We build machining cells for aircraft and vehicle plants and sell them through dealers, who install and service them. We need our own floor-mounted six-axis robot arm with an exchangeable drilling head, because bought-in arms take most of our margin.

1. Volume: 1,500 a year, each with one head.
2. Carry 210 kg at the tool flange, head included, with the load centred up to 300 mm ahead of the flange and 150 mm off its axis. Reach 2,700 mm from the upright axis to the wrist centre.
3. Speeds of at least 75°/s on the first three axes, 90°/s on the next two and 150°/s at the flange.
4. The upright axis must cover a full turn and still have hard stops. Wrist bend ±110°, wrist and flange roll ±300°.
5. Repeat a position within ±0.15 mm.
6. Drill 12 mm holes at the bottom of pockets 50 mm wide and 200 mm deep, with 8 N m continuous and 4,500 rpm. Tool shanks are DIN 2080 size 30.
7. Heads must be exchanged unattended. The tool flange is ISO 9409-1-160-6-M10.
8. Our floor plates have eight M24 bolts on an 880 mm circle, in four pairs 24° apart.
9. Our cabinet has three drive outputs of 20 A and four of 8 A at 400 V, and 24 V brake outputs. The cell has 6 bar air. The load must stay up when power fails.
10. At most 1,700 kg with the head, for the dealers' lift trucks.
11. Chips and coolant mist must stay out of drives and connectors.
12. A dealer's fitter must be able to find every axis's zero again on site, and to replace the cables to the head without opening the arm.
13. Works cost below €45,000.

We are machine builders with heavy milling and turning. We can't grind gear teeth or cut spiral bevels, and we are short of welders.

---

**What 210 kg at full stretch asks**

The load centre lies 300 mm beyond a flange that is 230 mm from the wrist centre. At the wrist bend (A5) that is 210 × 9.81 × √(0.53² + 0.15²) = 1,135 N m. At flange roll (A6) it is 210 × 9.81 × 0.15 = 309 N m.

At the shoulder (A2), the links' own weight joins in. I estimate about 12,400 N m at full stretch, and about 4,650 N m at the elbow (A3). The upright axis (A1) lifts nothing, but has to swing 210 × 3.23² = 2,190 kg m² of load. At 4 rad/s² that takes 8,800 N m before the links are counted.

**Three long levers**

A2 stands 350 mm ahead of A1 and 750 mm up. A link of 1,250 mm and an arm of 1,100 mm, set 55 mm below the elbow, give 350 + 1,250 + √(1,100² + 55²) = 2,701 mm.

The three wrist motors could sit just behind the wrist, 750 mm from the elbow. They weigh 30 kg, and there they would load A3 with about 220 N m. At the arm's tail, 447 mm behind the elbow, they relieve it by about 130 N m instead. The price is three shafts, one inside another, through the arm. The elbow's input gear, 50 mm across, has to cross them. The outer tube is 55 mm across, so the 55 mm drop leaves 2.5 mm between them.

**Taking half the load off the shoulder**

A 20 A motor of 33 N m through 266:1 at 85% would give 7,460 N m, and the reducer is rated at 7,000. Without help, A2 falls far short of 12,400.

A coil spring with a mean diameter of 150 mm, stressed to 700 MPa, would need 26 mm wire and about 35 coils for the same 24 to 33 kN over a stroke of 225 mm. That is some 900 mm of solid wire, and the two pins are only 606 mm apart with the link upright.

A hydropneumatic cylinder fits. Its 52 mm bore and 30 mm rod leave 1,417 mm². At 231 bar it pulls 32.7 kN on a lever of 194 mm, and takes about 6,360 N m. With the link upright it pulls through the axis and adds nothing. At 265 bar in a fast stroke, the 12 mm barrel wall sees 26.5 × (38² + 26²) / (38² − 26²) = 73 MPa, which is low for S355. A plug bursts at 320 bar, below the accumulators' 330.

**Seven drives from two motors**

The cabinet's outputs suggest two motor types: three of 33 N m and four of 9.5 N m, all with brakes and resolvers. Four reducer sizes serve six axes.

| Axis | Needed, N m | Rated / peak, N m | Ratio | Speed |
|---|---|---|---|---|
| A1 | 8,800 for the load, moving | 6,700 / 17,500 | 240 | 86°/s |
| A2 | 6,040 after the cylinder | 7,000 / 17,500 | 266 | 84°/s |
| A3 | 4,650 | 4,900 / 12,000 | 240 | 84°/s |
| A4 | 1,135 for the load | 1,400 / 3,500 | 190 | 100°/s |
| A5 | 1,135 for the load | 1,350 / 3,400 | 190 | 110°/s |
| A6 | 309 | 800 / 2,000 | 120 | 180°/s |

Three arc minutes of play at A1 would be 2.4 mm at full reach, so I buy cycloidal reducers and not plain planetary ones. Their own angular-contact bearings carry the links. A separate slewing ring would have to lie outside a 490 mm reducer and need its own machined seats, which would add cost.

**Iron below the elbow, aluminium above**

At 1,500 a year and with few welders, the large bodies are sand castings, milled on their seats. Base, column and link are ductile iron. Taken as a box of 320 × 154 mm with 11 mm walls, the link's slimmest section sees about 30 MPa even under A2's full peak torque and the cylinder's 6,360 N m together. Stiffness and casting set the wall, not strength.

The housings of arm and wrist are A356, ordered in temper T6. In iron they would weigh 2.7 times as much, and A3 has only 5% to spare. Sand casting asks for draft, cored rooms with openings, and 3 mm of stock on machined faces.

**A wrist with two different arms**

A5 is driven through a mitre pair and three spur gears in the thick fork arm. The 110 mm gears run at up to 3,480 rpm, or 20 m/s, so they need ground flanks. We can't grind them, so they are bought, as are the spiral mitre gears.

A6 needs less torque. A toothed belt 20 mm wide carries it down the slim arm: 9.5 N m on a 38.2 mm pitch radius is 250 N. An eccentric roller tensions the belt. Seals keep oil off it.

Nine M10 screws hold each of the A4 and A5 outputs by friction: 9 × 40 kN × 0.2 × 0.062 m = 4,460 N m, against peaks of 3,500. This counts on degreased faces and correct tightening. A diamond pin only sets the angle.

**Stopping after more than a full turn**

A fixed lug and a fixed stop always leave less than 360°. The column's lug therefore throws a loose lever from one flank of its case to the other, and A1 gets ±185°. The lever is flame-cut from 38.1 mm 42CrMo4 plate and hardened. A2 and A3 meet polyurethane buffers 2° beyond their travel. The stops are meant to hold the drives' peak torque, not a run at full speed with full load. The controller has to brake first, and a stop that has been hit is replaced. That fails when the controller does, so levers, lugs and buffers must be enlarged to catch full speed with full load. On A1 the load alone brings ½ × 2,190 × 1.5² = 2,460 J; the rest has to be worked out and tested, and may take some travel, of which A1 can spare 10°.

**A slim tool under a belt-driven spindle**

A motor in line above the spindle would block the draw bolt. I stand it beside the spindle, nearer the flange, with a 1:1 belt. A preloaded pair of angular-contact bearings carries the nose, and a floating ball bearing the pulley end.

The holder is at most 44 mm across for 227 mm below its flange, which leaves 3 mm a side in a 50 mm pocket. The head's frame is laser-cut aluminium plate. Deck and back have milled edges and are doweled to the sides. A bought 300 kg changer couples it by air.

**Cables that turn with the axes**

The main bundle rolls in a loop round the base, behind a sheet guard, and climbs the link in a hose. A black cloth is gathered round the foot. The base's height holds the A1 loop to about 90 mm radius, and 60 to 70 near one end of travel. That is too tight: its 15 mm power cables usually ask for at least 7.5 diameters, or 113 mm. The loop needs a higher base or thinner cables, to be worked out and tried over the full travel.

The hose to the head is separate, about 3,100 mm long and plugged at both ends. Its reserve lies on the arm inside a long spring, which draws it back. With two wrist axes near their ends it bends to an estimated 20 to 25 mm, which is too tight. Both are wearing parts.

**Building and servicing it**

Column, link and arm go onto the base in that order, each on its reducer. The wrist is built on a bench and slid into the arm with its shafts. Tail pulleys, belts and motors follow, then the cylinder, the head with its hose, and the main cables. Lids and guard close it last.

Each axis has a gauge cartridge. A sprung pin is pressed into a notch on the next link to find zero.

**Check against the brief**

1. Volume: sand castings and machined parts suit 1,500 a year.
2. Payload and reach: reach is met, with 2,701 mm. Payload isn't shown yet: A2 is at 86% of rated torque, but A3 at 95%, and that on an estimate. With 210 kg hung on at the flange besides the 70 kg head, both would be 5 to 6% over. A3's load has to be worked out from weighed pieces before release; above 4,900 N m it needs a lighter arm or a larger reducer.
3. Speeds: met, at 84, 100 and 180°/s for the slowest of each group.
4. Travel: A1 covers 370°, but its hard stops are missed: they don't catch full speed with full load. The stronger ones may take no more than 10° of travel. A1's cable loop needs more room or thinner cables too. Each roll reaches ±350°, but it is missed with both near their ends, where the head's hose bends too tightly. The hose needs a longer reserve and wider guides at the wrist, to be worked out and tried with both rolls at 300° and the wrist bent to 110°. Bend is ±125° with a bare flange. It is missed with the changer on: beyond about 100° the changer strikes the fork at some flange angles, which the controller must bar. A longer adapter behind the changer must clear the fork up to 110°; its length has to be worked out. It moves the head outward, but the head weighs 70 kg, a third of what A3 is reckoned with.
5. Repeatability: to be tested.
6. Drilling: pocket, speed and torque met, with 5,000 rpm and 9 N m. The spindle's nose takes DIN 2080 size 30 shanks. Hole quality is to be tested.
7. Head exchange and flange: met on the robot and the head. The rack that parks the heads is not part of this design.
8. Floor bolts: met, with eight 25 mm holes.
9. Supply: met for current, voltage and air. To keep the load up, A2's brake has to hold 6,040 / 266 = 23 N m, A3's 4,650 / 240 = 19 N m, and A4's and A5's 1,135 / 190 = 6 N m each. If the cylinder loses its pressure, A2's needs 12,400 / 266 = 47 N m. These loads are estimates, and the 1,135 leaves out the wrist's own weight, so the motors' order states a good quarter more: at least 60 N m for the large type and 8 for the small. With these the axes hold the load. The head also hangs on the changer's 6 bar ball lock, whose order must still state that it holds without air or power.
10. Mass: met, at about 1,510 kg by a tally of the pieces. The first one has to be weighed.
11. Chips and mist: gaskets, shaft seals and cable transits are there; to be tested.
12. Zeroing and head cables: met, with a gauge on each of the six axes and a hose outside the arm, plugged at both ends.
13. Cost: not costed, so staying below €45,000 is open until the bought parts are quoted and our own are costed. Shared motors and reducers, sand castings and the missing slewing ring serve it.

The model that follows doesn't yet have the stronger stops, the longer adapter, the changed hose or the changed A1 cable loop. All four must be in before its release; without the first, people could be hurt.

design.py (build123d, millimetres) builds the pieces and their assembly, and ends with product, the parts list, where each made piece names the folder of its shop programs. Its other words: bodies: what moves as one, the first standing still; joins: how the copies of a body hold; joints: a tree, each at 0 in the pose drawn; loops: pins that close a linkage; couples: gears, screws, belts and cables; followers: pushed along until they touch; springs: their two ends; order: each copy with the way it comes from, and how far; show: about six seconds of the product at work; stands: false if it is held, hung or bolted down; mounted: what a wall, door or bench holds; pushed: stays until it is moved on; yearly: how many are made in a year; spec: the ratings, loads, sizes and flows of such a product; drives: what moves each axis; tools: tool points with their payload; harnesses: wires and cables with their ends, holds and runs, cut to length; tolerances: datums, sizes and fits that matter, by piece. Part 1 of 7:

FILE: design.py
"""Six-axis industrial robot, 210 kg at 2,700 mm, with a tool changer and a spindle head.

Each link has a frame of its own: X ahead, Y to the robot's left (the motor side), Z up.
"""

import math
from bisect import bisect
from collections import defaultdict, namedtuple
from contextlib import contextmanager
from functools import cache
from itertools import accumulate

from build123d import *


# ---------------------------------------------------------------- axes
A2_OUT, A2_UP, LINK_LENGTH, ARM_LENGTH, ARM_DROP, FLANGE_OUT = 350, 750, 1250, 1100, 55, 230
POSE = {"A1": 40, "A2": -96, "A3": 96, "A4": -90, "A5": -90, "A6": 0}
FLANGE_TURN = 90  # of the flange and its tool at A6 = 0: the tool hose is then unwound in the middle of the range
RANGE = {"A1": (-185, 185), "A2": (-146, 0), "A3": (-119, 155), "A4": (-350, 350), "A5": (-125, 125), "A6": (-350, 350)}
RATIO = {"A1": 240, "A2": 266, "A3": 240, "A4": 190, "A5": 190, "A6": 120}
SPEED = {"A1": 86, "A2": 84, "A3": 84, "A4": 100, "A5": 110, "A6": 180}

# ---------------------------------------------------------------- standard parts and bought units
PITCH = {3: 0.5, 4: 0.7, 5: 0.8, 6: 1, 8: 1.25, 10: 1.5, 12: 1.75, 16: 2, 20: 2.5, 24: 3}
FINE = {10: 1, 12: 1.5, 14: 1, 16: 1.5, 20: 1.5, 27: 2, 45: 1.5}  # oil and air ports, receptacles, and the spindle's nut
TAP_DRILL = {3: 2.5, 4: 3.3, 5: 4.2, 6: 5, 8: 6.8, 10: 8.5, 12: 10.2, 16: 14, 20: 17.5, 24: 21}
CLEAR = {3: 3.4, 4: 4.5, 5: 5.5, 6: 6.6, 8: 9, 10: 11, 12: 13.5, 16: 17.5, 24: 26}
HEAD = {3: (5.5, 2.5), 4: (7, 3), 5: (8.5, 4), 6: (10, 5), 8: (13, 6), 10: (16, 8), 12: (18, 10), 16: (24, 14)}  # ISO 4762: across, key
STOCK, SLIP, PRESS, LEAD_IN = 3, 0.06, 0.04, 0.5  # machining stock; play of a spigot; grip of a press fit; chamfer
BEARING_GRIP, CENTRE_HOLE = 0.014, 4  # the seats of ball bearings are k5 and N6; a keyed wheel with an end screw has the same grip
MITRE_GRIP, SHRINK = 0.02, 0.03  # hubs that go on warm: hardened gears and motor pulleys; driven pulleys
KEY_WIDTH, KEY_LENGTH, KEY_SUNK, KEY_ROOM = 5, 20, 3, 2.3  # DIN 6885 A 5 x 5 x 20
DOWEL, SMALL_DOWEL, DOWEL_FIT = (12, 30), (6, 16), 0.02  # ISO 8734, tight in one part and a sliding fit in the other
DIAMOND_LAND, DIAMOND_WAIST, DIAMOND_UNDERCUT = 2.5, 10, (11.4, 1)  # the head of a relieved dowel, and the groove at its root
CORD, CORD_GROOVE, CORD_AT = 2.5, (2, 3.4), 7  # O-rings; depth, width and place of their grooves
BUTTON, SUNK_HEAD = {4: (7.6, 2.2, 2.5), 6: (10.5, 3.3, 4), 8: (14, 4.4, 5)}, 11.2  # ISO 7380: across, high, key; ISO 10642 M5

Ring = namedtuple("Ring", "bore od width")
GEAR_BEARING, NECK_BEARING, TUBE_BEARING, SWING_BEARING = Ring(20, 47, 14), Ring(35, 62, 14), Ring(55, 90, 18), Ring(85, 110, 13)
INNER_NEEDLES, EYE_NEEDLES, STEADY_BEARING, SUN_BEARING, INPUT_SEAL = Ring(20, 26, 16), Ring(40, 50, 30), Ring(40, 52, 7), Ring(25, 42, 9), Ring(50, 72, 8)
FRONT_BEARING, SPINDLE_BEARING, LOCK_NUT, WASHER = Ring(20, 37, 9), Ring(45, 75, 16), Ring(45, 65, 10), Ring(13, 24, 2.5)
SHIM, TUBE_SHIM, CARTRIDGE_SHIM, THICK_WASHER, SEALING_WASHER = Ring(20, 28, 1), Ring(35, 45, 1), Ring(88.5, 114, 0.46), Ring(10.5, 25, 4), Ring(3.2, 7, 0.5)
NECK_SEAL, SHAFT_SEAL, CROSS_SEAL, TRUNNION_SEAL, TUBE_SEAL, EYE_SEAL = Ring(35, 52, 7), Ring(20, 26, 4), Ring(25, 40, 7), Ring(85, 110, 12), Ring(70, 100, 10), Ring(40, 50, 4)
ROD_SEAL, BORE_SEAL, PISTON_SEAL, ROD_BUSH, WIPER, BONDED_SEAL = Ring(30, 40, 7), Ring(47, 52, 4), Ring(42, 52, 7), Ring(30, 34, 25), Ring(30, 40, 5), Ring(27.7, 36, 2)
GUIDE_BAND, GUIDE_AT, PISTON_SEAL_AT = Ring(49, 52, 9.7), 14, 4  # the band runs in the oil, ahead of the seal

GREASE_NIPPLE_D = 6  # thread, major diameter
GREASE_NIPPLE_DEEP = 5.5  # length of the thread
GREASE_NIPPLE_AF = 7  # hexagon, across flats
GREASE_NIPPLE_BODY = 3  # height of the hexagon
GREASE_NIPPLE_ANGLE = 0  # the head's lean from the thread's axis
GREASE_NIPPLE_Z = 3  # height at which the head's axis leaves the thread's
GREASE_NIPPLE_OUT = 0  # along the head's axis to its foot
GREASE_NIPPLE_HEAD = 6.5  # diameter of the head's bead, which the coupler grips

LARGE_WASHER_HOLE = 8.4  # hole
LARGE_WASHER_D = 24  # outer diameter
LARGE_WASHER_T = 2  # thickness

Clip = namedtuple("Clip", "bore thick groove slot lug back hole gap")  # DIN 472
FRONT_CLIP, NECK_CLIP, COVER_CLIP = Clip(37, 1.5, 39, 1.6, 5.4, 3.6, 2.5, 6.8), Clip(62, 2, 65, 2.15, 7.3, 5.5, 2.5, 8.1), Clip(90, 3, 93.5, 3.15, 8.6, 7.6, 3.5, 11)

Motor = namedtuple("Motor", "square length flange spigot circle screw journal shaft shaft_length key plug sockets")
BIG, SMALL = Motor(190, 240, 16, 180, 215, 12, 40, 32, 58, 10, 40, "sideways"), Motor(126, 216, 12, 110, 130, 8, 35, 20, 50, 5, 23, "forward")  # shaft ends and slotted flanges to order
UPRIGHT, SOCKETED = SMALL._replace(sockets="rearward"), SMALL._replace(shaft_length=0)  # the A6 shaft plugs into its motor
MOTOR_SPIGOT, SOCKET_CLEAR, SOCKET_REACH, TAKE_UP = 4, 10.5, 34, 5

# Along a reducer, z = 0 is the seat of the pin ring's flange, and the carrier looks out at z = face.
Reducer = namedtuple("Reducer", "od band body back nose face out ring_circle ring_count ring_screw out_circle out_angles out_screw shaft pilot")
EVEN_16, PILLARS_9 = tuple(22.5 * k + 11.25 for k in range(16)), tuple(60 + 120 * k + a for k in range(3) for a in (-17, 0, 17))
MAIN = Reducer(490, 65, 420, 10, 120, 130, 340, 455, 16, 16, 290, EVEN_16, 16, 50, 120)
ELBOW = Reducer(370, 50, 305, 10, 85, 95, 250, 338, 16, 12, 216, EVEN_16, 12, 50, 100)
WRIST = Reducer(240, 35, 196, 20, 49, 53, 160, 219, 12, 8, 124, PILLARS_9, 10, 54, 100)
HAND = Reducer(214, 30, 176, 10, 55, 60, 144, 196, 12, 8, 120, PILLARS_9, 8, 30, 80)
PILOT, RECESS = 5, 14

# ---------------------------------------------------------------- base
FOOT_R, FOOT_RIM, FOOT_FLOOR, FOOT_HOLLOW, ANCHOR_R, ANCHORS, DRAIN_CIRCLE = 470, 40, 24, 4, 440, [45 + 90 * k + a for k in range(4) for a in (-12, 12)], 570
PEDESTAL_R, PEDESTAL_TOP, PEDESTAL_WALL, DRAIN = 250, 175, 15, 7
GUARD_R, GUARD_TOP, GUARD_SHEET, GUARD_ARC, GUARD_SCREW_UP, GUARD_SCREWS, GUARD_HALVES = 410, 308, 1.9, 147.8, 58, (-60, 0, 60), (-74, 74)
# The cloth round the foot. Angle, top, reach, radius of the hem, and where its four creases lie from top to hem, in hundredths
CLOTH_ROWS = [(-146, 96, 488, 484, (22, 44, 62, 80)), (-126, 150, 505, 490, (16, 36, 60, 82)), (-106, 190, 522, 496, (12, 34, 54, 76)), (-86, 206, 530, 500, (16, 26, 48, 70)),
              (-66, 194, 526, 500, (20, 28, 42, 62)), (-46, 168, 520, 506, (14, 30, 38, 58)), (-28, 148, 518, 508, (9, 24, 44, 54)), (-12, 118, 506, 500, (7, 17, 46, 64)),
              (4, 138, 496, 492, (16, 24, 50, 74)), (24, 152, 486, 484, (26, 36, 46, 78)), (44, 178, 482, 481, (22, 44, 53, 72)), (60, 226, 481, 480, (12, 40, 58, 68)),
              (76, 292, 480, 480, (14, 28, 56, 74)), (96, 302, 482, 482, (20, 30, 48, 78)), (114, 276, 486, 483, (17, 34, 50, 75)), (130, 232, 488, 484, (18, 39, 55, 76)),
              (146, 180, 486, 482, (20, 42, 60, 78))]
CLOTH_PLEATS = [(0, 0), (0.12, 0.5), (0.36, 0.95), (0.64, 0.95), (0.88, 0.5)]  # across a fold, and the share of its height
CLOTH_FOLD, CLOTH_LOOSE, ANCHOR_ROOM = 0.2, 2, (463, 62)  # a fold's height by its width; the room at drum and foot, and over the anchor bolts
UPRIGHT_OUT, UPRIGHT_THICK, UPRIGHT_HALF, UPRIGHT_TOP = 420, 22, 205, 263
GLIDE_R, GLIDE_WIDTH, GLIDE_ARC, GLIDE_THICK, GLIDES = 345, 48, 70, 4.76, (294, 14, 94)  # the track of the A1 cable loop
BOX_SIZE, BOX_DEPTH, BOX_WALL, BOX_SIDE, BOX_UP, BOX_WINDOW = 190, 150, 8, 100, 160, 80
BOX_SCREWS, LID_SCREWS, LID_SHEET, BOX_RIM = 110, 168, 4.76, 7
TRANSIT, POWER_BUNDLE, DATA_BUNDLE = (-10, 12), 40, 23.1  # where a cable transit begins and ends in its box, and what it closes round
BOARD_SIZE, BOARD_SCREWS, BOARD_UP, BOARD_THICK, STANDOFF, DATA_DOWN = (140, 100), (130, 90), 20, 1.6, 15, 58
DATA_HOLE, DATA_SCREWS, DATA_BACK, BULKHEAD_BACK = 20, 24, 9, 18  # M23 flange socket and air fitting
SOCKET_CUTOUT, SOCKET_SCREWS, INSERT_BACK = (112, 36), (130, 32), 14  # heavy-duty connector, size 24 B
HEAVY_CONTACTS, LIGHT_CONTACTS, MODULE_WAYS = 12, 30, 4  # its contacts of 40 A, those of 16 A, and how many a 40 A module holds

# ---------------------------------------------------------------- column
PLATE_R, PLATE_UNDER, PLATE_TOP, HUB_R = 450, 316, 340, 185
PLATE_PARTING, GATE_PAD = PLATE_UNDER + 8.3, 100
COLUMN_SEAT, WELL_FLOOR, WELL_R, WELL_FRONT, CAVE_TOP = PEDESTAL_TOP + MAIN.face, 348, 195, 99, 500
DRUM_R, DRUM_WALL, MOUTH_R, COLUMN_WALL = 250, 40, 182, 10
WELL_WINDOW = (150, 140, 565)  # for the A1 motor's cables, square to the well's wall: diameter, angle and height
A1_WAIST = 47  # the oil runs from the filler down past the A1 input gear's waist
# x, half width, underside, top, fullness (above, below), widest line
COLUMN_ROWS = [(-436, 70, 330, 640, (3, 4), 520), (-420, 140, 326, 685, (3.5, 6), 510), (-370, 215, 322, 712, (4, 8), 500), (-280, 272, 320, 730, (5, 9), 500),
               (-150, 312, 320, 752, (5, 9), 510), (0, 322, 320, 795, (5, 9), 540), (90, 322, 320, 868, (5, 9), 580), (190, 314, 320, 960, (4.6, 8), 650),
               (280, 302, 322, 998, (4.4, 5), 710), (350, 290, 335, 1006, (4.2, 3.4), 745), (430, 272, 425, 993, (4.2, 3), 750), (500, 252, 520, 957, (4.2, 3.4), 750),
               (560, 226, 598, 897, (4.2, 4), 750), (592, 192, 664, 834, (4, 4), 750), (604, 150, 716, 784, (3.5, 3.5), 750), (606, 110, 738, 762, (3, 3), 750)]
LIFT_PAD, LIFT_FACE, LIFT_HOLES = (-150, 135, 440, 725), 330, [(x, z) for x in (-36, 90) for z in (518, 680)]  # for the fork-lift pockets
LEDGE, TYPE_PLATE, TYPE_PLATE_AT = [(-130, 436, 16), (100, 436, 16), (235, 410, 14)], (60, 52, 0.91), (98, 738)
CREASE = [(444, 244, 570), (400, 260, 526), (350, 271, 476), (300, 278, 426), (250, 278, 376)]  # the edge between flank and chin, from the mouth down to the plate
SLOT_R, SLOT_FROM, SLOT_ARC, SLOT_WIDTH, SKIRT_R, SKIRT_WALL, SKIRT_BOTTOM = 363, 251, 35, 76, 313, 8, 235
MOTOR_FLANGE_D, MOTOR_FLANGE_THICK, MOTOR_FLANGE_SPIGOT = 330, 25, 250

# ---------------------------------------------------------------- link arm
LINK_HUB_FACE, LINK_HUB_BACK, LINK_PARTING, LINK_WALL, ELBOW_BACK = -70, -165, -215, 11, -240
# along the link, half width, outer side, inner side
LINK_ROWS = [(-75, 192, -262, -95), (-30, 207, -345, -88), (35, 212, -388, -86), (150, 204, -398, -90), (240, 190, -402, -122), (330, 180, -402, -156),
             (450, 172, -396, -168), (700, 164, -362, -168), (920, 160, -322, -168), (1100, 172, -304, -168), (1240, 186, -300, -168), (1436, 186, -300, -168)]
LINK_RECESS_R, ELBOW_RECESS_R = 172, 130
LINK_PLUG, LINK_PLUG_D, CORE_HOLES, CORE_HOLE_D = (-60, 820), 36, (430, 720, 980), 70

# ---------------------------------------------------------------- counterbalance
PIVOT, CRANK, CYLINDER_PLANE, PIN_SUNK, PIN_SCREW, PIVOT_BOSS, PIVOT_D = (-450, 650), 200, -225, 55, 16, 290, 96
EYE_R, EYE_THICK, EYE_SHANK, EYE_GAP, STUD, STUD_LENGTH = 42, 38, 78, 0.5, 24, 30
STUD_TAPPED = STUD_LENGTH + 5
BORE, ROD, BARREL_OD, CAP_THICK, BARREL_LENGTH, HEAD_THICK, GLAND_THICK, PISTON = 52, 30, 76, 18, 262, 50, 22, 34
BARREL_SUNK = 15  # into the head: seal and band stay in the honed bore when the link crushes its buffer
GLAND_SPIGOT, GLAND_LIP = 15, 3  # the lip keeps the rod seal in its groove while the cylinder is empty
ACCUMULATOR_SIDES, ACCUMULATOR_UP, ACCUMULATOR_PORT, GLAND_CIRCLE = (-40, 185), 90, 27, 80  # the inner vessel stands above the column's shoulder
HEAD_ROLL = 17  # of the head on its barrel: its outer ear lies low, under the link that leans back onto its buffer
ACCUMULATOR_D, ACCUMULATOR_SHELL, ACCUMULATOR_LENGTH = 114, (105, 335), 360
BELLOWS_LENGTH, FOLDS, FOLD_R = 90, 8, (22, 46)  # 390 long with its folds flat; the stroke draws it to 314
ROD_SEAL_AT = GLAND_LIP - GLAND_SPIGOT
WIPER_AT = GLAND_THICK + 10 - WIPER.width
BUSH_AT = WIPER_AT - ROD_BUSH.width
LEAN = math.degrees(math.atan2(A2_UP - PIVOT[1], A2_OUT - PIVOT[0]))
CRANK_PIN = (-CRANK * math.cos(math.radians(LEAN)), -CRANK * math.sin(math.radians(LEAN)))
SHORTEST = math.hypot(A2_UP - PIVOT[1], A2_OUT - PIVOT[0]) - CRANK
ROD_LENGTH = round(SHORTEST - 2 * EYE_SHANK - CAP_THICK - 8)
PIN_FACE, PIN_HEAD = CYLINDER_PLANE + EYE_THICK / 2 + EYE_GAP, EYE_THICK + 9

# ---------------------------------------------------------------- stops
OVERRUN, A5_OVERRUN = 2, 0.5  # degrees from the end of a range to its buffer
STOP_BLOCK, STOP_MITRE, STOP_HOLES, STOP_DOWELS = (100, 50, 45), 18, [(-15, 0), (15, 0)], [(-38, 12), (38, 12)]
BUFFER, WRIST_BUFFER, BUFFER_BAR = (44, 40), (40, 20), (80, 36, 25)
A1_STOP, LEVER_LEAN, LEVER_PIN, BAR_AT, LEVER_CASE, A1_LUG = (270, 285, 90), 25, (20, 80), 110, (316, 214), (222, 258, 5)
LEVER_WASHER = Ring(20.5, 40, 2.5)  # chosen from 1 to 4 thick to suit the cored case
LEVER_LENGTH, LEVER_EYE, LEVER_TIP, LEVER_THICK, LEVER_HOLE, LEVER_PLAY = 206, 40, 14, 38.1, 20.5, 3  # the play is on each side, in the cored case
A5_STOP, A5_PAD = (122, -82, 89), 42
A2_STOP, A2_STOP_FACE, LUG_ARC = (280, 225), -78, 13  # radius, and angle from the upright
A3_STOP, A3_STOP_FACE = (214, 180), -165

# ---------------------------------------------------------------- mastering: at these angles each gauge pin drops into a notch on the next link
ZERO = {"A1": 0, "A2": -90, "A3": 90, "A4": 0, "A5": 0, "A6": 0}
GAUGE_EAR, GAUGE_REACH, GAUGE_TOP, GAUGE_STROKE, SPRING_FLOOR, POST, POST_SUNK = 24, 29.5, 20, 4.5, 4, 47.5, 11
GAUGE_PIN, GAUGE_HEAD, GAUGE_BUSH, GAUGE_SPRING, HOLDER_PLATE = (4, 44), (8, 3), Ring(6, 10, 4), (6.2, 0.5, 11), 12.7
A2_GAUGE, A3_GAUGE, WRIST_GAUGE, A4_GAUGE_ANGLE = (280, 324), 268, 131, 120
GAUGE_PAD = (22, 1)  # cartridges and posts stand on cast pads, which are faced to this height

# ---------------------------------------------------------------- arm
ARM_TAIL, ARM_NOSE, ARM_RIGHT, ARM_LEFT, ARM_WALL, WEB = -320, 560, -115, 160, 16, (-206, -180)
# x, underside, top, half width, fullness
ARM_ROWS = [(ARM_TAIL + 6, -284, 182, 96, 5), (-240, -266, 170, 98, 5), (-120, -230, 150, 100, 4.5), (0, -200, 138, 110, 4), (150, -186, 110, 114, 3),
            (330, -178, 72, 118, 2.2), (470, -173, 63, 118, 2), (ARM_NOSE - 10, -173, 63, 118, 2)]
# The tail is a flat-sided wedge whose straight underside runs out into the tube: its corners (x, z), half width and edge radius
WEDGE, WEDGE_HALF, WEDGE_EDGE = [(-350, -290), (320, -86), (-40, 120), (-350, 180)], 104, 6
WEDGE_CORNER = 22
NOSE_D, NOSE_CIRCLE, NOSE_BORE, NOSE_THICK = 304, 274, 210, 34
MOTOR_PITCH, MOTOR_PLATE, PLATE_SIZE = 160, 19.05, (184, 484)
PLATE_SCREWS, PLATE_DOWELS = ([(side * 79, up) for side in (-1, 1) for up in ups] for ups in ((-160, -80, 80, 160), (0,)))
PULLEY_TEETH, BELT_PITCH, BELT_WIDTH, PULLEY_FACE, PULLEY_OD, PULLEY_FLANGE, PULLEY_RIM = 30, 8, 20, 24, 75, 86, 2  # HTD 8M
GROOVE_R, GROOVE_DEPTH, GROOVE_FLARE, TIP_R, TOOTH_R, TOOTH_HEIGHT, ROOT_R = 2.63, 3.6, 7, 1, 2.5, 3.38, 0.76  # ISO 13050 H8M: the pulley's groove, the belt's tooth
BELT_BACK, A5_PULLEY, A4_PULLEY, SPINDLE_PULLEY, HUB = 1.5, 31, 75, 35, 26
PULLEY_COLLAR, PULLEY_FLOOR, RUN_OUT = 5, 3, (41, 3.15)  # the A5 pulley: its bearing's shoulder, the tube's, and the groove in which the keyway ends
NEAR_BELT, FAR_BELT, WINDOW, WINDOW_COVER, WINDOW_SCREWS = 36, 70, (90, 96), (112, 132, 3.04), (84, 114)  # the belts from their motors' flanges
INNER_SHAFT, MIDDLE_TUBE, OUTER_TUBE = 20, (25.6, 35), (42, 55)
TUBE_NECK, CUP_WAY, CUP_DEEP = 62, 26.02, 138  # the A5 tube's neck, and its bore from each end to the needle cup

# ---------------------------------------------------------------- wrist, from its centre; the A5 reducer is on +Y
NECK_BACK, NECK_FRONT, NECK_BORE, NECK_SEAT, NECK_GRIP = -345, -152, 90, 33, 0.08
CHAMBER_ROWS = [(-310, -72, 84, 76, 2.5), (-288, -80, 110, 84, 3.5), (-245, -82, 112, 83, 4), (-205, -78, 112, 68, 4.5), (-178, -62, 112, 36, 4.5)]
A5_CROSS, A6_CROSS = -250, -232
FORK_SEAT, SIDE_SEAT, GEAR_FLOOR, GEAR_FROM, GEAR_WIDTH, FORK_RIM, GASKET, COVER_THICK, COVER_DISC = 120, 110, 138, 156, 18, 178, 1, 12, (124, 3)
THICK_ARM, SLIM_ARM, RIM_WIDTH = ((0, 94), (A5_CROSS, 93)), ((0, 88), (A6_CROSS, 100)), 17
SHOULDER = (112, 4, 20)  # the thick arm steps in from under the bolt ring: radius, height of the band, and of band and cone
SIDE_SCREWS = [(x, z) for x, half in ((-200, 58), (-285, 48)) for z in (-half, half)]
SIDE_DOWELS, OIL_WAYS = [(-240, -68), (-240, 68)], [(-196, -40), (-196, 40)]
BALL_R, BALL_CUT, SWING_SEAT, SWING_NOSE = 126, -106, FORK_SEAT - WRIST.face, 142
SPUR_MODULE, SPUR_TEETH, IDLER_TEETH, BACKLASH = 2.5, 44, 56, 0.15
MITRE_MODULE, MITRE_TEETH, MITRE_FACE, MITRE_SPIRAL, MITRE_FRONT, MITRE_BACK = 3, 26, 14, 35, 32, 62  # the back is that of the gear's shim
CARTRIDGE_D, CARTRIDGE_FLANGE, CARTRIDGE_CIRCLE, CARTRIDGE_SEAT, CARTRIDGE_END, CARTRIDGE_GROOVE = 88, 114, 100, 143, 146, 112
WHEEL_HUB, WHEEL_RECESS, WHEEL_FLOOR, SHAFT_END, END_THREAD = 40, 28, 170.5, 170, (8, 18)  # an end screw draws each spur gear and wrist pulley onto its shaft
A5_FLANGE, A5_NOSE, A6_NOSE, A6_WALL, A6_END, OIL_CIRCLE = 148, (52, 80), 64, (104, 119), 124, 76  # the housings of the A5 and A6 input shafts
ROLLER_D, ROLLER_AT, ROLLER_THROW, ROLLER_SEAT = 72, (A6_CROSS / 2, 33.7), 4, 29  # half-way on its eccentric, it takes up a belt of 720; 717 to 723 at the ends
COVER_RIM, STUD_SUNK, HOUSING_FLANGE, GASKET_SET = 6, 12, 20, 0.8
HOUSING_LENGTH = ARM_LENGTH + NECK_BACK - WRIST.face - ARM_NOSE
BULKHEAD, BULKHEAD_BORE, SEAL_COVER, SEAL_CIRCLE = (86, 106), 150, (180, 6, 18), 166  # the wall that shuts the A4 reducer's oil in
FLANGE_D, FLANGE_CIRCLE, FLANGE_BORE = 200, 160, 100  # ISO 9409-1-160-6-M10
FLANGE_THICK = FLANGE_OUT - SWING_NOSE - HAND.face

# ---------------------------------------------------------------- changer and head, from the flange: X out, Z up
CHANGER_D, CHANGER_ROBOT, CHANGER_TOOL = 250, 85, 70
HEAD_BACK, HEAD_FRONT, HEAD_BOTTOM, HEAD_TOP, HEAD_HALF, HEAD_ROUND = CHANGER_ROBOT + CHANGER_TOOL, 632, -222, 36, 142, 100
EAR_TOP, EAR_R, EAR_FOOT, EAR_HOLE, HEAD_PLATE, SIDE_SHEET, HOOD_SHEET, HOOD_FROM = 152, 62, 330, (237, 56), 15.88, 6.35, 1.52, 385
HEAD_MOTOR, SPINDLE_OUT, BRIDGE_TOP, BRIDGE_FRONT, BRIDGE_PLATE, CROSSBAR = 276, 524, -97, 626, 12.7, (444, 36, 20)
QUILL_D, QUILL_LENGTH, QUILL_CIRCLE, QUILL_PILOT, QUILL_TOP = 190, 138, 160, 110, 22
QUILL_FLAT, QUILL_COVER, QUILL_SCREWS = 91, (50, 132, 4.76), [(u, v) for u in (-17, 17) for v in (-54, 0, 54)]
SPINDLE_TOP, SPINDLE_SEAT, SOCKET_DEPTH = 108, 30, 135
SLEEVE_D, SLEEVE_FLANGE, SLEEVE_CIRCLE, NOSE_CAP, CAP_CIRCLE, CAP_SPIGOT = 90, (170, 14), 156, (140, 24), 112, 3
TAPER_D, TAPER_GAP, SHANK, SHANK_FLANGE, SPINDLE_NOSE, TENON = 31.75, 1.6, (17.4, 68.4), (50, 8), 69.83, (15.9, 8, 37)  # DIN 2079 and DIN 2080, size 30, taper 7:24
HOLDER_D, HOLDER_LENGTH, CUTTER_D, CUTTER_OUT, PARK_PIN, PARK_SCREW, PARK_PLATE = 44, 237, 12, 30, (590, -138), (590, -188), 4.76
NAME_PLATE, NAME_PLATE_AT, SIDE_SLOT, DECK_PLUGS = (226, 108), (368, -86), 34, [(290, 0), (290, 70)]

# ---------------------------------------------------------------- hoses
HOSE_BORE, HOSE_OD, BRANCH_BORE, BUNDLE_OD, TOOL_HOSE_OD, CLAMP_HEIGHT = 41, 53.5, 36, 47.5, 18, 44
HOSE_PLATE, HOSE_PLATE_UP, HOSE_PLATE_SCREWS = 12.7, 82, [(320, 0), (470, 0)]
# The dress pack: the tool hose's reserve lies as a long loop on the arm, in a coil spring that is seated on the coupling and on the sliding collar
COLLAR_AT, COUPLING_PLACE, COLLAR_UP = (630, -40), (610, 112), 76
LOOP = [(440, 108, 178), (250, 94, 189), (60, 86, 198), (-130, 92, 218), (-300, 140, 208), (-460, 136, 196), (-528, 26, 195), (-460, -90, 196), (-300, -112, 218), (-130, -62, 219),
        (60, -50, 212), (250, -42, 191), (440, -52, 200)]
COIL_OD, COIL_WIRE, COILS, DEAD_COILS, COIL_FREE = 48, 3, 104, 1, 3100  # 55 N as it lies; 205 N when the wrist has drawn 1,750
COLLAR_BORE, THROAT, TRUMPET_R, COLLAR_STUD = 40, 4, 38, 10  # the trumpet flares on this radius
COUPLING_SIZE, COUPLING_AT, COUPLING_JOINT, COUPLING_INLET, COUPLING_SCREWS, COUPLING_FOOT = (70, 44, 100), 55, 54, 27, (66, 58), 6  # heavy-duty connector, size 6 B
GUIDE_BORE, GUIDE_NECK, GUIDE_FLARE = 22, 16, (36, 80)  # the trumpet on the changer: radius and arc of its flare
SPRING_SPIGOT, PLATE_WINDOW = (41, 12), (545, 110, 140)  # the flange of the arm's nose stands in the plate's window
HORNS_AT, HORNS_STEMS, HORNS, HORNS_GAP, HORN_D = [(250, 35, 94), (-130, 15, 166)], (58, 15), (118, 76), 76, 22  # two open guides keep the loop on the arm: places, stems, half width and height
WRIST_BOW, TOOL_HOSE_LENGTH = [(796, 20, 190), (882, 96, 150), (922, 162, 56), (922, 236, -32)], 3080


# ================================================================ features
LOW = (Align.CENTER, Align.CENTER, Align.MIN)
WAYS = {"+X": (1, 0, 0), "-X": (-1, 0, 0), "+Y": (0, 1, 0), "-Y": (0, -1, 0), "+Z": (0, 0, 1), "-Z": (0, 0, -1)}
CUTS = []  # the machined features of the piece being built, in their order, for its program
CHIPS = []  # what is to come off the casting that is being machined


def facing(way, x=0, y=0, z=0, across=None):
    """The plane through a point that looks one way. Its own x is X (Y on planes that look along X)."""
    return Plane((x, y, z), WAYS[across or ("+Y" if way[1] == "X" else "+X")], WAYS[way])


def polar(radius, angle):
    return radius * math.cos(math.radians(angle)), radius * math.sin(math.radians(angle))


def circle_of(diameter, count, start=None):
    return [polar(diameter / 2, 360 * k / count + (180 / count if start is None else start)) for k in range(count)]


def corners(width, height=None):
    return [(u * width / 2, v * (height or width) / 2) for u, v in ((1, 1), (-1, 1), (-1, -1), (1, -1))]


def ring_holes(unit):
    return circle_of(unit.ring_circle, unit.ring_count)


def out_holes(unit):
    return [polar(unit.out_circle / 2, a) for a in unit.out_angles]


def out_pin(unit):
    """The pilot centres a reducer's output, this pin clocks it, and the grip of the screws carries the torque."""
    return [(unit.out_circle / 2, 0)]


def spots(plane, points=((0, 0),), up=0):
    return [plane.location * Pos(u, v, up) for u, v in points]


def turned(profile, plane=Plane.XY, rounds=0, only=None):
    """A solid of revolution about the plane's normal, from (radius, height) corners; only: the numbers of those that are rounded."""
    with BuildPart() as part:
        with BuildSketch(Plane.XZ) as half:
            Polygon(*dict.fromkeys(profile), align=None)
            if rounds:
                fillet([v for v in half.vertices() if v.X > 0 and (not only or any(math.dist((v.X, v.Y), profile[k]) < 0.01 for k in only))], rounds)
        revolve(axis=Axis.Z)
    return part.part if plane is Plane.XY else plane.location * part.part


def steps(*rows, edge=LEAD_IN, inside=False):
    """The corners of a stepped shaft or bore from (diameter, from, to) rows, with every open edge chamfered."""
    way, out = (-1 if inside else 1), []
    for k, (d, z0, z1) in enumerate(rows):
        first = k == 0 or way * (d - rows[k - 1][0]) > 4 * edge
        last = k == len(rows) - 1 or way * (d - rows[k + 1][0]) > 4 * edge
        out += [(d / 2 - way * edge, z0), (d / 2, z0 + edge)] if first else [(d / 2, z0)]
        out += [(d / 2, z1 - edge), (d / 2 - way * edge, z1)] if last else [(d / 2, z1)]
    return out


def lathe(outside, inside=None):
    """Adds a turned body: its outside and its bore, each from the lower end up."""
    CUTS.append(("lathe", Plane.XY, outside, inside))
    add(turned(outside + (inside[::-1] if inside else [(0, outside[-1][1]), (0, outside[0][1])])))


def groove(root, start, width, mouth):
    CUTS.append(("groove", Plane.XY, root, start, width, mouth))
    past = mouth / 2 + math.copysign(0.6, mouth - root)
    add(turned([(root / 2, start), (past, start), (past, start + width), (root / 2, start + width)]), mode=Mode.SUBTRACT)


def cord_groove(seat, start):
    """The groove of an O-ring on a spigot that goes into a bore of that size."""
    groove(seat - 2 * CORD_GROOVE[0], start, CORD_GROOVE[1], seat)


def hull(*circles):
    """The outline stretched round circles (x, y, radius) that are listed anticlockwise."""
    normals = [math.degrees(math.atan2(b[1] - a[1], b[0] - a[0]) - math.acos((a[2] - b[2]) / math.dist(a[:2], b[:2]))) for a, b in zip(circles, circles[1:] + circles[:1])]
    rim = lambda c, angle: Vector(*c[:2]) + Vector(*polar(c[2], angle))
    with BuildSketch() as sketch:
        with BuildLine():
            for k, c in enumerate(circles):
                ThreePointArc(rim(c, normals[k - 1]), rim(c, normals[k - 1] + (normals[k] - normals[k - 1]) % 360 / 2), rim(c, normals[k]))
                Line(rim(c, normals[k]), rim(circles[(k + 1) % len(circles)], normals[k]))
        make_face()
    return sketch.face()


def drafted(plane, circles, height, less):
    """A pad on the plane whose outline shrinks by less over its height."""
    wires = [plane * hull(*circles).outer_wire(), plane.offset(height) * hull(*((x, y, r - less) for x, y, r in circles)).outer_wire()]
    return Solid.make_loft(wires, True)


def forging(parting, circles, thickness):
    """A flat forging with 5 degrees of draft either way from the parting, and stock on both faces."""
    half = thickness / 2 + STOCK
    with BuildPart() as raw:
        add([drafted(parting, circles, side * half, half * math.tan(math.radians(5))) for side in (1, -1)])
        faces = raw.faces().sort_by(Axis(parting.origin, parting.z_dir))
        fillet(faces[0].edges() + faces[-1].edges(), STOCK)
    return raw.part


def boss(plane, diameter, depth, at=(0, 0), draft=3, stock=0):
    """A cast cone that ends on the plane and widens into the piece."""
    r = diameter / 2
    return turned([(0, -depth), (r + depth * math.tan(math.radians(draft)), -depth), (r, stock), (0, stock)], Plane(spots(plane, [at])[0]))


def bore(plane, diameter, depth, at=((0, 0),), cored=0, fit=False):
    """Round seats, milled from the plane down; cored is the hole that is there already, and a fit has a lead-in."""
    CUTS.append(("bore", plane, at, diameter, depth, cored, fit))
    r = diameter / 2
    tool = turned([(0, -depth), (r, -depth), *([(r, -LEAD_IN), (r + LEAD_IN, 0)] if fit else [(r, 0)]), (0, 0)])
    cut(*(place * tool for place in spots(plane, at)))


def skim(plane, diameter, at=((0, 0),), cored=0, stock=STOCK):
    """A round face, milled down to the plane."""
    bore(plane.offset(stock + 0.5), diameter, stock + 0.5, at, cored)


def spot_face(plane, diameter, at=((0, 0),)):
    """Small seats, cut down to the plane."""
    CUTS.append(("spot", plane.offset(STOCK), at, diameter, STOCK))
    cut(*(rod(diameter, 0, STOCK + 0.5, a, plane) for a in at))


def lead_in(plane, diameter, depth=2):
    """A cone of 30 degrees at the mouth of a bore that an O-ring enters."""
    CUTS.append(("lead_in", plane, diameter, depth))
    cut(turned([(0, -depth), (diameter / 2, -depth), (diameter / 2 + depth * math.tan(math.radians(30)), 0), (0, 0)], plane))


def back_face(plane, diameter, depth, hole):
    """Faces the far side of a wall, that deep under the plane, through its hole."""
    CUTS.append(("back_face", plane, diameter, depth, hole))
    cut(rod(diameter, -depth - 2 * STOCK, -depth, plane=plane))


def clip_groove(plane, diameter, width, depth):
    """The groove of a circlip in a milled bore; its far flank lies that deep."""
    CUTS.append(("clip_groove", plane, diameter, depth, width))
    cut(rod(diameter, -depth, width - depth, plane=plane))


def spigot(plane, diameter, depth, outside):
    """Mills all round a centring spigot."""
    CUTS.append(("spigot", plane, diameter, depth, outside))
    r = diameter / 2
    cut(turned([(r, -depth), (outside / 2, -depth), (outside / 2, 0), (r - LEAD_IN, 0), (r, -LEAD_IN)], plane))


def pocket(plane, outline, depth):
    CUTS.append(("pocket", plane, outline, depth))
    cut(extrude(plane * outline, depth, dir=-plane.z_dir, mode=Mode.PRIVATE))


def plate(plane, outline, thickness):
    """Adds a flat piece of that outline, from the plane down."""
    CUTS.append(("plate", plane, outline, thickness))
    extrude(plane * outline, thickness, dir=-plane.z_dir)


def rounded(width, height, radius, at=(0, 0)):
    return [(at[0] + u, at[1] + v, radius) for u, v in corners(width - 2 * radius, height - 2 * radius)]


def stud(size, tip, shoulder):
    """A thread from the tip to a relief at the shoulder."""
    pitch = PITCH.get(size) or FINE[size]
    groove(size - pitch - 1, min(shoulder, shoulder + math.copysign(2 * pitch, tip - shoulder)), 2 * pitch, size)
    CUTS.append(("thread", Plane.XY, size, pitch, tip, shoulder))


def centre_hole(z):
    cut(turned([(0, z - CENTRE_HOLE), (CENTRE_HOLE * math.tan(math.radians(30)), z), (0, z)]))


def keyway(diameter, z0, z1):
    """A keyway on the +X side of a bore along Z."""
    CUTS.append(("keyway", Plane.XY, diameter, z0, z1))
    cut(block(0, diameter / 2 + KEY_ROOM, -KEY_WIDTH / 2, KEY_WIDTH / 2, z0, z1))


def radial(radius, angle, z):
    return Plane((*polar(radius, angle), z), (0, 0, 1), (*polar(1, angle), 0))


def drilled(plane, diameter, depth, at=((0, 0),), reamed=False):
    CUTS.append(("ream" if reamed else "drill", plane, at, diameter, depth))
    tool = turned([(0, -depth - 0.3 * diameter), (diameter / 2, -depth), (diameter / 2, 0.5), (0, 0.5)])
    cut(*(place * tool for place in spots(plane, at)))


def dowel_holes(plane, at, tight, dowel=DOWEL, depth=None):
    drilled(plane, dowel[0] + (-DOWEL_FIT if tight else DOWEL_FIT), depth or dowel[1] / 2 + 1.5, at, reamed=True)


def countersunk(plane, depth, at):
    """Through holes for ISO 10642 M5."""
    CUTS.append(("sink", plane, at, CLEAR[5], depth))
    tool = turned([(0, -depth), (CLEAR[5] / 2, -depth), (CLEAR[5] / 2, (CLEAR[5] - SUNK_HEAD) / 2), (SUNK_HEAD / 2, 0), (0, 0)])
    cut(*(place * tool for place in spots(plane, at)))


def notch(plane):
    """The hollow cone that a gauge pin finds."""
    drilled(plane, 6, 0.2)


def tapped(plane, size, depth, at=((0, 0),), beyond=None, fine=False):
    """Tapped holes; the drill goes three pitches further, or as far as beyond."""
    r, end = (size - FINE[size] if fine else TAP_DRILL[size]) / 2, beyond or depth + 3 * PITCH[size]
    CUTS.append(("port" if fine else "tap", plane, at, size, depth, end))
    tool = turned([(0, -end - 0.6 * r), (r, -end), (r, -depth), (size / 2, -depth), (size / 2, 0.5), (0, 0.5)])
    cut(*(place * tool for place in spots(plane, at)))


def keyseat(diameter, middle):
    """The seat of a key on the +X side of a shaft along Z."""
    plane = facing("+X", diameter / 2, 0, middle, "+Z")
    CUTS.append(("keyseat", plane))
    extrude(plane * key_outline(), KEY_SUNK, dir=(-1, 0, 0), mode=Mode.SUBTRACT)


def key_outline():
    return hull(((KEY_LENGTH - KEY_WIDTH) / 2, 0, KEY_WIDTH / 2), ((KEY_WIDTH - KEY_LENGTH) / 2, 0, KEY_WIDTH / 2))


def block(x0, x1, y0, y1, z0, z1):
    return Solid.make_box(x1 - x0, y1 - y0, z1 - z0, Plane((x0, y0, z0)))


def rod(diameter, z0, z1, at=(0, 0), plane=Plane.XY):
    return Solid.make_cylinder(diameter / 2, z1 - z0, Plane(spots(plane, [at], z0)[0]))


def cut(*tools):
    if CHIPS:
        CHIPS[-1].extend(tools)
    else:
        add(list(tools), mode=Mode.SUBTRACT)


@contextmanager
def machining():
    """The features listed under it come off a large casting in one go."""
    CHIPS.append([])
    yield
    cut(*CHIPS.pop())


# ================================================================ sculpted bodies
def section(x, y0, y1, z0, z1, above, below, mid, slope):
    """The outline across X: widest at height mid. Fullness above and below: 2 is an ellipse, 6 nearly square. Both halves lean in by the draft."""
    y, half, edges = (y0 + y1) / 2, (y1 - y0) / 2, []
    for high, power in ((z1 - mid, above), (z0 - mid, below)):
        lean = min(slope * abs(high), 0.6 * half)
        turns = [k * math.pi / 400 for k in range(401)]
        rise = [abs(math.sin(t)) ** (2 / power) if 0 < k < 400 else 0 for k, t in enumerate(turns)]
        fine = [(x, y + (half - lean * r) * math.copysign(abs(math.cos(t)) ** (2 / power), math.cos(t)), mid + high * r) for t, r in zip(turns, rise)]
        run = [0, *accumulate(map(math.dist, fine, fine[1:]))]
        between = [(bisect(run, s := run[-1] * k / 16) - 1, s) for k in range(1, 16)]
        points = [Vector(fine[0]), *(Vector(fine[i]) + (Vector(fine[i + 1]) - Vector(fine[i])) * ((s - run[i]) / (run[i + 1] - run[i])) for i, s in between), Vector(fine[-1])]
        ways = [Vector(0, -lean, way * high).normalized() * (run[-1] / 16) for way in (1, -1)]
        edges.append(Edge.make_spline(points, ways, parameters=list(range(17)), scale=False))
    return Wire(edges)

def even(rows, count=26):
    """Rows at even steps, on curves that pass through the given ones and never overshoot them."""
    gaps = [math.hypot(b[0] - a[0], max(abs(v - u) for u, v in zip(a[1:5], b[1:5]))) for a, b in zip(rows, rows[1:])]
    rates = [[(v - u) / h for u, v in zip(a, b)] for a, b, h in zip(rows, rows[1:], gaps)]
    slopes = [rates[0], *([2 * p * q / (p + q) if p * q > 0 else 0 for p, q in zip(a, b)] for a, b in zip(rates, rates[1:])), rates[-1]]
    out = []
    for i in range(count):
        s, k = i * sum(gaps) / (count - 1), 0
        while k < len(gaps) - 1 and s > gaps[k]:
            s, k = s - gaps[k], k + 1
        t, h = s / gaps[k], gaps[k]
        out.append([(1 + 2 * t) * (1 - t) ** 2 * a + t * (1 - t) ** 2 * h * p + t * t * (3 - 2 * t) * b + t * t * (t - 1) * h * q for a, b, p, q in zip(rows[k], rows[k + 1], slopes[k], slopes[k + 1])])
    return out


def lofted(rows, wall=0, at=Plane.XY, draft=1.5):
    """A smooth solid through rows (x, y0, y1, z0, z1, above, below, mid); with wall, the room inside it."""
    if wall:
        near = [(rows[max(k - 1, 0)], rows[min(k + 1, len(rows) - 1)]) for k in range(len(rows))]
        rows = [(r[0], *(r[i] + wall * math.hypot(1, (b[i] - a[i]) / (b[0] - a[0])) * (1 if i % 2 else -1) for i in range(1, 5)), *r[5:]) for r, (a, b) in zip(rows, near)]
    return Solid.make_loft([at * section(*r, math.tan(math.radians(draft))) for r in even(rows)])


def column_skin(wall=0):
    rows = [(x, -half, half, low, top, *full, mid) for x, half, low, top, full, mid in COLUMN_ROWS]
    return lofted(rows[1:-3] if wall else rows, wall)


def column_crease():
    """The flank runs on flat below the mouth, and breaks off to the chin."""
    return Solid.make_loft([Wire.make_polygon([(x, y, z), (x + 32, y - 56, z - 32), (x - 10, y - 50, z + 10), (x - 40, y + 10, z + 40)]) for x, y, z in CREASE])


def link_skin(wall=0):
    rows = [(s, -half, half, outer, inner, 8, 5, LINK_PARTING) for s, half, outer, inner in LINK_ROWS]
    tip, half, outer, inner = LINK_ROWS[-1]
    crown = [(tip - half + u, -v, v, outer + thin, inner - thin / 4, 8, 5, LINK_PARTING) for (u, v), thin in ((polar(half, 90 - a), a * a / 250) for a in (10, 25, 40, 55, 70, 82))]
    return lofted(rows[3:-1] if wall else rows[:-1] + crown, wall, Plane((0, 0, 0), (0, 0, 1), (0, 1, 0)), 3)


def arm_skin(wall=0):
    return lofted([(x, low, top, -half, half, full, full, 0) for x, low, top, half, full in ARM_ROWS], wall, Plane.XZ)


def tail_wedge(wall=0):
    """With wall, the room inside it."""
    with BuildPart() as wedge:
        add([drafted(facing("-Y"), [(x, z, WEDGE_CORNER - wall) for x, z in WEDGE], side * (WEDGE_HALF - wall), 2.5) for side in (1, -1)])
        if not wall:
            flanks = wedge.faces().sort_by(Axis.Y)
            fillet(flanks[0].edges() + flanks[-1].edges(), WEDGE_EDGE)
        split(bisect_by=facing("+X", ARM_TAIL - STOCK + 2 * wall))
    return wedge.part


def neck_skin():
    rows = [(NECK_BACK - STOCK, -104, 104, 104, 2), (-325, -108, 112, 104, 2.3), (-290, -128, 140, 102, 3.5), (-245, -136, 150, 98, 4.5), (-205, -136, 150, 84, 5),
            (-175, -136, 150, 52, 5), (NECK_FRONT, -136, 150, 18, 5)]
    return lofted([(x, y0, y1, -half, half, full, full, 0) for x, y0, y1, half, full in rows])


# ================================================================ seats: where one piece sits on another, in the frame of the piece that carries
def round_a1(radius, angle, z, up=1):
    return Plane((*polar(radius, angle), z), (*polar(1, angle - 90), 0), (0, 0, up))


def from_upright(radius, angle):
    return polar(radius, 90 - angle)


def flanks(axis, stop):
    """The angles of the two lug faces that meet a stop block's buffers, beyond the upper and the lower end of the range."""
    along, inward = polar(BUFFER[1], STOP_MITRE)
    half = math.degrees(math.atan2(STOP_BLOCK[0] / 2 + along, stop[0] - inward)) + OVERRUN
    return [(stop[1] + side * half - end + ZERO[axis]) % 360 for side, end in zip((-1, 1), RANGE[axis][::-1])]


def lug(inner, outer, start, end, corner=8):
    """The outline of a lug between two radii, with radial flanks at angles from the upright."""
    places = ((inner + corner, end, -1), (outer - corner, end, -1), (outer - corner, start, 1), (inner + corner, start, 1))
    return [(*from_upright(r, angle + side * math.degrees(math.asin(corner / r))), corner) for r, angle, side in places]


def pad(seat, depth=3):
    """The cast pad under a gauge cartridge or a notch post, with its stock."""
    return boss(seat, GAUGE_PAD[0], depth, stock=STOCK)


def ear(seat, root, thickness, stock=0):
    """A cast ear under the seat; it grows out of its piece at the point root."""
    return drafted(seat.offset(-thickness), [(0, 0, 15), (*root, 22)], thickness + stock, 1)


def cover_screws(arm):
    (x0, r0), (x1, r1) = ((x, r - RIM_WIDTH / 2 - 0.5) for x, r in arm)
    ends = [(x + u, v) for x, r, angles in ((x0, r0, (-90, -30, 30, 90)), (x1, r1, (90, 150, 210, 270))) for u, v in (polar(r, a) for a in angles)]
    return ends + [((x0 + x1) / 2, side * (r0 + r1) / 2) for side in (-1, 1)]


def arm_outline(arm, less=0):
    return [(x, 0, r - less) for x, r in arm]


PEDESTAL = facing("+Z", z=PEDESTAL_TOP)
BOX_SEATS = [facing("-X", -UPRIGHT_OUT, side * BOX_SIDE, BOX_UP, "-Y") for side in (1, -1)]
GUARD_SEATS = [radial(GUARD_R, half + a, GUARD_SCREW_UP) for half in GUARD_HALVES for a in GUARD_SCREWS]
GLIDE_SCREWS = (-GLIDE_ARC / 2, 0, GLIDE_ARC / 2)
LEVER_SEAT, LEVER_TAPER = radial(*A1_STOP), math.degrees(math.asin((LEVER_EYE - LEVER_TIP) / LEVER_LENGTH))
PLATE_DRAINS = [polar(425, a) for a in (65, 85, 120, 230, 255, 280, 305, 330)]
BASE_DRAINS = [polar(DRAIN_CIRCLE / 2, A1_STOP[1] + a) for a in range(45, 316, 30)]
LINK_TOOLING = circle_of(150, 6)  # holes that hold the link on the mill
ANCHOR_HOLES = [polar(ANCHOR_R, a) for a in ANCHORS]
HUB_RIM = facing("-Z", z=COLUMN_SEAT - PILOT)
WELL, A2_SEAT, A2_MOTOR_SEAT = facing("+Z", z=WELL_FLOOR), facing("-Y", A2_OUT, 0, A2_UP), facing("+Y", A2_OUT, DRUM_WALL, A2_UP)
PIVOT_SEAT, CRANK_SEAT = facing("-Y", PIVOT[0], PIN_FACE, PIVOT[1]), facing("-Y", CRANK_PIN[0], PIN_FACE, CRANK_PIN[1])
PIVOT_LOCK, CRANK_LOCK = (Plane(seat.location * radial(EYE_NEEDLES.bore / 2, 180, -20).location) for seat in (PIVOT_SEAT, CRANK_SEAT))  # where a set screw meets each pin
A2_STOP_SEAT = Plane(A2_SEAT.location * Rot(0, 0, -A2_STOP[1]) * Pos(0, A2_STOP[0], -A2_STOP_FACE))
A3_STOP_SEAT = facing("+Y", 0, A3_STOP_FACE, LINK_LENGTH - A3_STOP[0])
A5_STOP_SEATS = [Plane(Rot(0, end - side * A5_OVERRUN, 0) * facing(way, *A5_STOP[:2], side * (A5_STOP[2] + WRIST_BUFFER[1])).location) for end, side, way in zip(RANGE["A5"], (1, -1), ("-Z", "+Z"))]
FLANK_CAP, TYPE_PLATE_SEAT = Plane((-300, 270, 496), (0, 0, 1), (*polar(1, 118), 0)), facing("+Y", TYPE_PLATE_AT[0], LIFT_FACE, TYPE_PLATE_AT[1])
HUB_SEAT, HUB_BACK = facing("+Y", y=-MAIN.face), facing("-Y", y=LINK_HUB_BACK)
ELBOW_SEAT, ELBOW_OUTSIDE = facing("+Y", 0, ARM_RIGHT - ELBOW.face, LINK_LENGTH), facing("-Y", 0, ELBOW_BACK, LINK_LENGTH)
LINK_PLUG_SEAT = facing("+Y", LINK_PLUG[0], -166, LINK_PLUG[1])
CORE_SEATS = [facing("-Y", 0, y, s) for s, y in zip(CORE_HOLES, (-404, -371, -327))]
A3_SEAT, A3_MOTOR_SEAT = facing("-Y", y=ARM_RIGHT), facing("+Y", y=ARM_LEFT)
TAIL, WEB_SEAT, NOSE = facing("-X", ARM_TAIL, 0, -ARM_DROP), facing("-X", WEB[0], 0, -ARM_DROP), facing("+X", ARM_NOSE, 0, -ARM_DROP)
WINDOW_SEAT, BULKHEAD_SEAT = facing("-Y", -259, -107, -ARM_DROP), facing("-Z", z=BULKHEAD[0])
NECK, FORK_FRONT, FRONT_SEAT = facing("-X", NECK_BACK), facing("+X", NECK_FRONT), A6_CROSS + MITRE_BACK
THICK_FLOOR, THICK_RIM, SLIM_FLOOR, SLIM_RIM = facing("+Y", y=GEAR_FLOOR), facing("+Y", y=FORK_RIM), facing("-Y", y=-GEAR_FLOOR), facing("-Y", y=-FORK_RIM)
A5_SEAT, A6_SEAT, TRUNNION = facing("+Y", y=SWING_SEAT), facing("+X", SWING_NOSE), facing("-Y", y=BALL_CUT)
CLAMP_SEATS = {"base": [round_a1(GLIDE_R, 240, FOOT_FLOOR + 2)],
               "column": [round_a1(SLOT_R, 305, PLATE_UNDER - 2, -1), round_a1(SLOT_R, 232, PLATE_TOP + 6), facing("-X", -446, 75, 545),
                          round_a1(426, 104, PLATE_TOP + 16), round_a1(438, -7, PLATE_TOP + 2)],
               "link": [facing("-Y", 0, -408, 310, "+Z"), Plane((0, -341, 850), (0, 1, 6), (0, -6, 1))],
               "arm": [facing("+Y", -200, ARM_LEFT - 2, 122)],
               "plate": [facing("+Z", 375, -50, HOSE_PLATE, "+Y")]}
COLLAR_SEAT, COUPLING_SEAT = (facing("+Z", *at, HOSE_PLATE) for at in (COLLAR_AT, COUPLING_PLACE))
HORNS_SEATS = [facing("+Z", *at) for at in HORNS_AT]
COUPLING_HOLES = [(COUPLING_AT + x, y) for x, y in corners(*COUPLING_SCREWS)]
NOSE_HOLES, NOSE_DOWELS, QUILL_COVER_SEAT = circle_of(NOSE_CIRCLE, 12), circle_of(NOSE_CIRCLE, 2, 0), facing("-Y", 0, -QUILL_FLAT, -QUILL_LENGTH / 2)
LID_HOLES = [*corners(LID_SCREWS), *circle_of(LID_SCREWS, 4, 0)]
A2_EAR, A4_EAR = from_upright(*A2_GAUGE), polar(WRIST_GAUGE, A4_GAUGE_ANGLE)
GAUGE_SEATS = {"A1": facing("+Z", UPRIGHT_THICK / 2 - UPRIGHT_OUT, -90, PLATE_TOP + GAUGE_PAD[1]), "A2": facing("+Y", A2_OUT + A2_EAR[0], GAUGE_EAR - 1, A2_UP + A2_EAR[1]),
               "A3": facing("+Y", 0, ARM_RIGHT + 1 + GAUGE_EAR, -A3_GAUGE), "A4": facing("+X", NECK_BACK + GAUGE_EAR, *A4_EAR),
               "A5": facing("+Y", 0, FORK_SEAT + GAUGE_EAR, WRIST_GAUGE), "A6": facing("-Y", FLANGE_OUT - FLANGE_THICK / 2, -FLANGE_D / 2 - GAUGE_REACH)}
# The notch posts stand opposite, on base, link arm, wrist housing and swing body; the tool flange has its notch in its rim.
POST_SEATS = {axis: Plane(shift * GAUGE_SEATS[axis].offset(-GAUGE_REACH - POST).location) for axis, shift in
              (("A1", Pos()), ("A2", Pos(-A2_OUT, 0, -A2_UP)), ("A3", Pos(0, 0, LINK_LENGTH)), ("A4", NOSE.location.inverse() * Pos(ARM_LENGTH, 0, -ARM_DROP)), ("A5", Pos()))}
HOLDER_SEAT, HOLDER_SCREWS = GAUGE_SEATS["A6"].offset(-HOLDER_PLATE), [(-97, 0), (-82, 0)]
A1_FILLER, EARTH_SEAT = facing("+Z", -110, 0, MOTOR_FLANGE_THICK), facing("+Y", -388, UPRIGHT_HALF - 4.5, 150)
OIL_SEATS = {"base": [radial(PEDESTAL_R + 0.5, 0, PEDESTAL_TOP - RECESS - 1)],  # fill and drain plugs
             "column": [facing("+Y", A2_OUT, DRUM_WALL + STOCK, A2_UP + side * 150) for side in (1, -1)],
             "arm": [Plane(A3_SEAT.location * radial(ELBOW.od / 2 + out, a, -RECESS - 1).location) for out, a in ((0.6, 90), (14, 292))],
             "housing": [radial(WRIST.od / 2 - 1, a, BULKHEAD[1] + 8) for a in (90, 270)],
             "fork": [facing("+Z", -275, 0, 104), facing("-Z", -275, 0, -104), facing("+X", THICK_ARM[0][1] - 0.5, GEAR_FROM + 2)], "swing": [facing("-X", -128, 0, 0)]}
PITCH_R = PULLEY_TEETH * BELT_PITCH / (2 * math.pi)
ROLLER_SCREW = (ROLLER_AT[0] + ROLLER_THROW, ROLLER_AT[1])
EAR_R_OIL, HEAD_R = 34, 54
PORT_FACE = EAR_R_OIL - 4
DIAL_SEAT, PLUG_SEAT = (facing(way, x + side * PORT_FACE, ACCUMULATOR_UP, HEAD_THICK / 2) for way, side, x in zip(("-X", "+X"), (-1, 1), ACCUMULATOR_SIDES))
FILL_SEAT, BREATHER_SEAT = facing("+Y", 0, ACCUMULATOR_UP + PORT_FACE, HEAD_THICK / 2), radial(BARREL_OD / 2, 270, CAP_THICK / 2)
ACCUMULATOR_HOLES = [(x, -ACCUMULATOR_UP) for x in ACCUMULATOR_SIDES]


def cartridge_holes(x):
    return [(x + u, v) for u, v in circle_of(CARTRIDGE_CIRCLE, 4)]


def motor_seat(plane, motor, depth, beyond=None):
    skim(plane, motor.circle + 55, cored=60)
    bore(plane, motor.spigot, MOTOR_SPIGOT + 1, cored=60, fit=True)
    tapped(plane, motor.screw, depth, circle_of(motor.circle, 4), beyond)


def oil_ports(seats, length):
    """For DIN 906 M10 x 1 plugs, which seal in the thread."""
    for seat in seats:
        tapped(seat, 10, 11, beyond=length, fine=True)


def recess_core(plane, unit):
    return turned([(0, -RECESS), (unit.body / 2 - STOCK, -RECESS), (unit.body / 2 - STOCK, 30), (0, 30)], plane, 3, [1])


def ring_seat(plane, unit, depth, cored=None):
    """Face, recess and tapped holes for a reducer's pin ring."""
    skim(plane, unit.od + (16 if unit is MAIN else 4), cored=unit.body - 2 * STOCK - 4)
    bore(plane, unit.body, unit.back + 1, cored=cored or unit.body - 2 * STOCK, fit=True)
    tapped(plane, unit.ring_screw, depth, ring_holes(unit))


def gauge_hole(axis):
    spot_face(GAUGE_SEATS[axis], GAUGE_PAD[0] + 2)
    tapped(GAUGE_SEATS[axis], 10, 14, beyond=GAUGE_EAR + 4)


def post_hole(axis, face=30):
    skim(POST_SEATS[axis], face)
    drilled(POST_SEATS[axis], 10 - DOWEL_FIT, POST_SUNK + 1.5, reamed=True)


def stop_pad(seat, height):
    return drafted(seat.offset(-height), rounded(STOP_BLOCK[0] + 8, STOP_BLOCK[1] + 2, 8, (0, 1)), height + STOCK, 2)


def stop_seat(seat):
    skim(seat, 124)
    tapped(seat, 16, 26, STOP_HOLES)
    dowel_holes(seat, STOP_DOWELS, True)
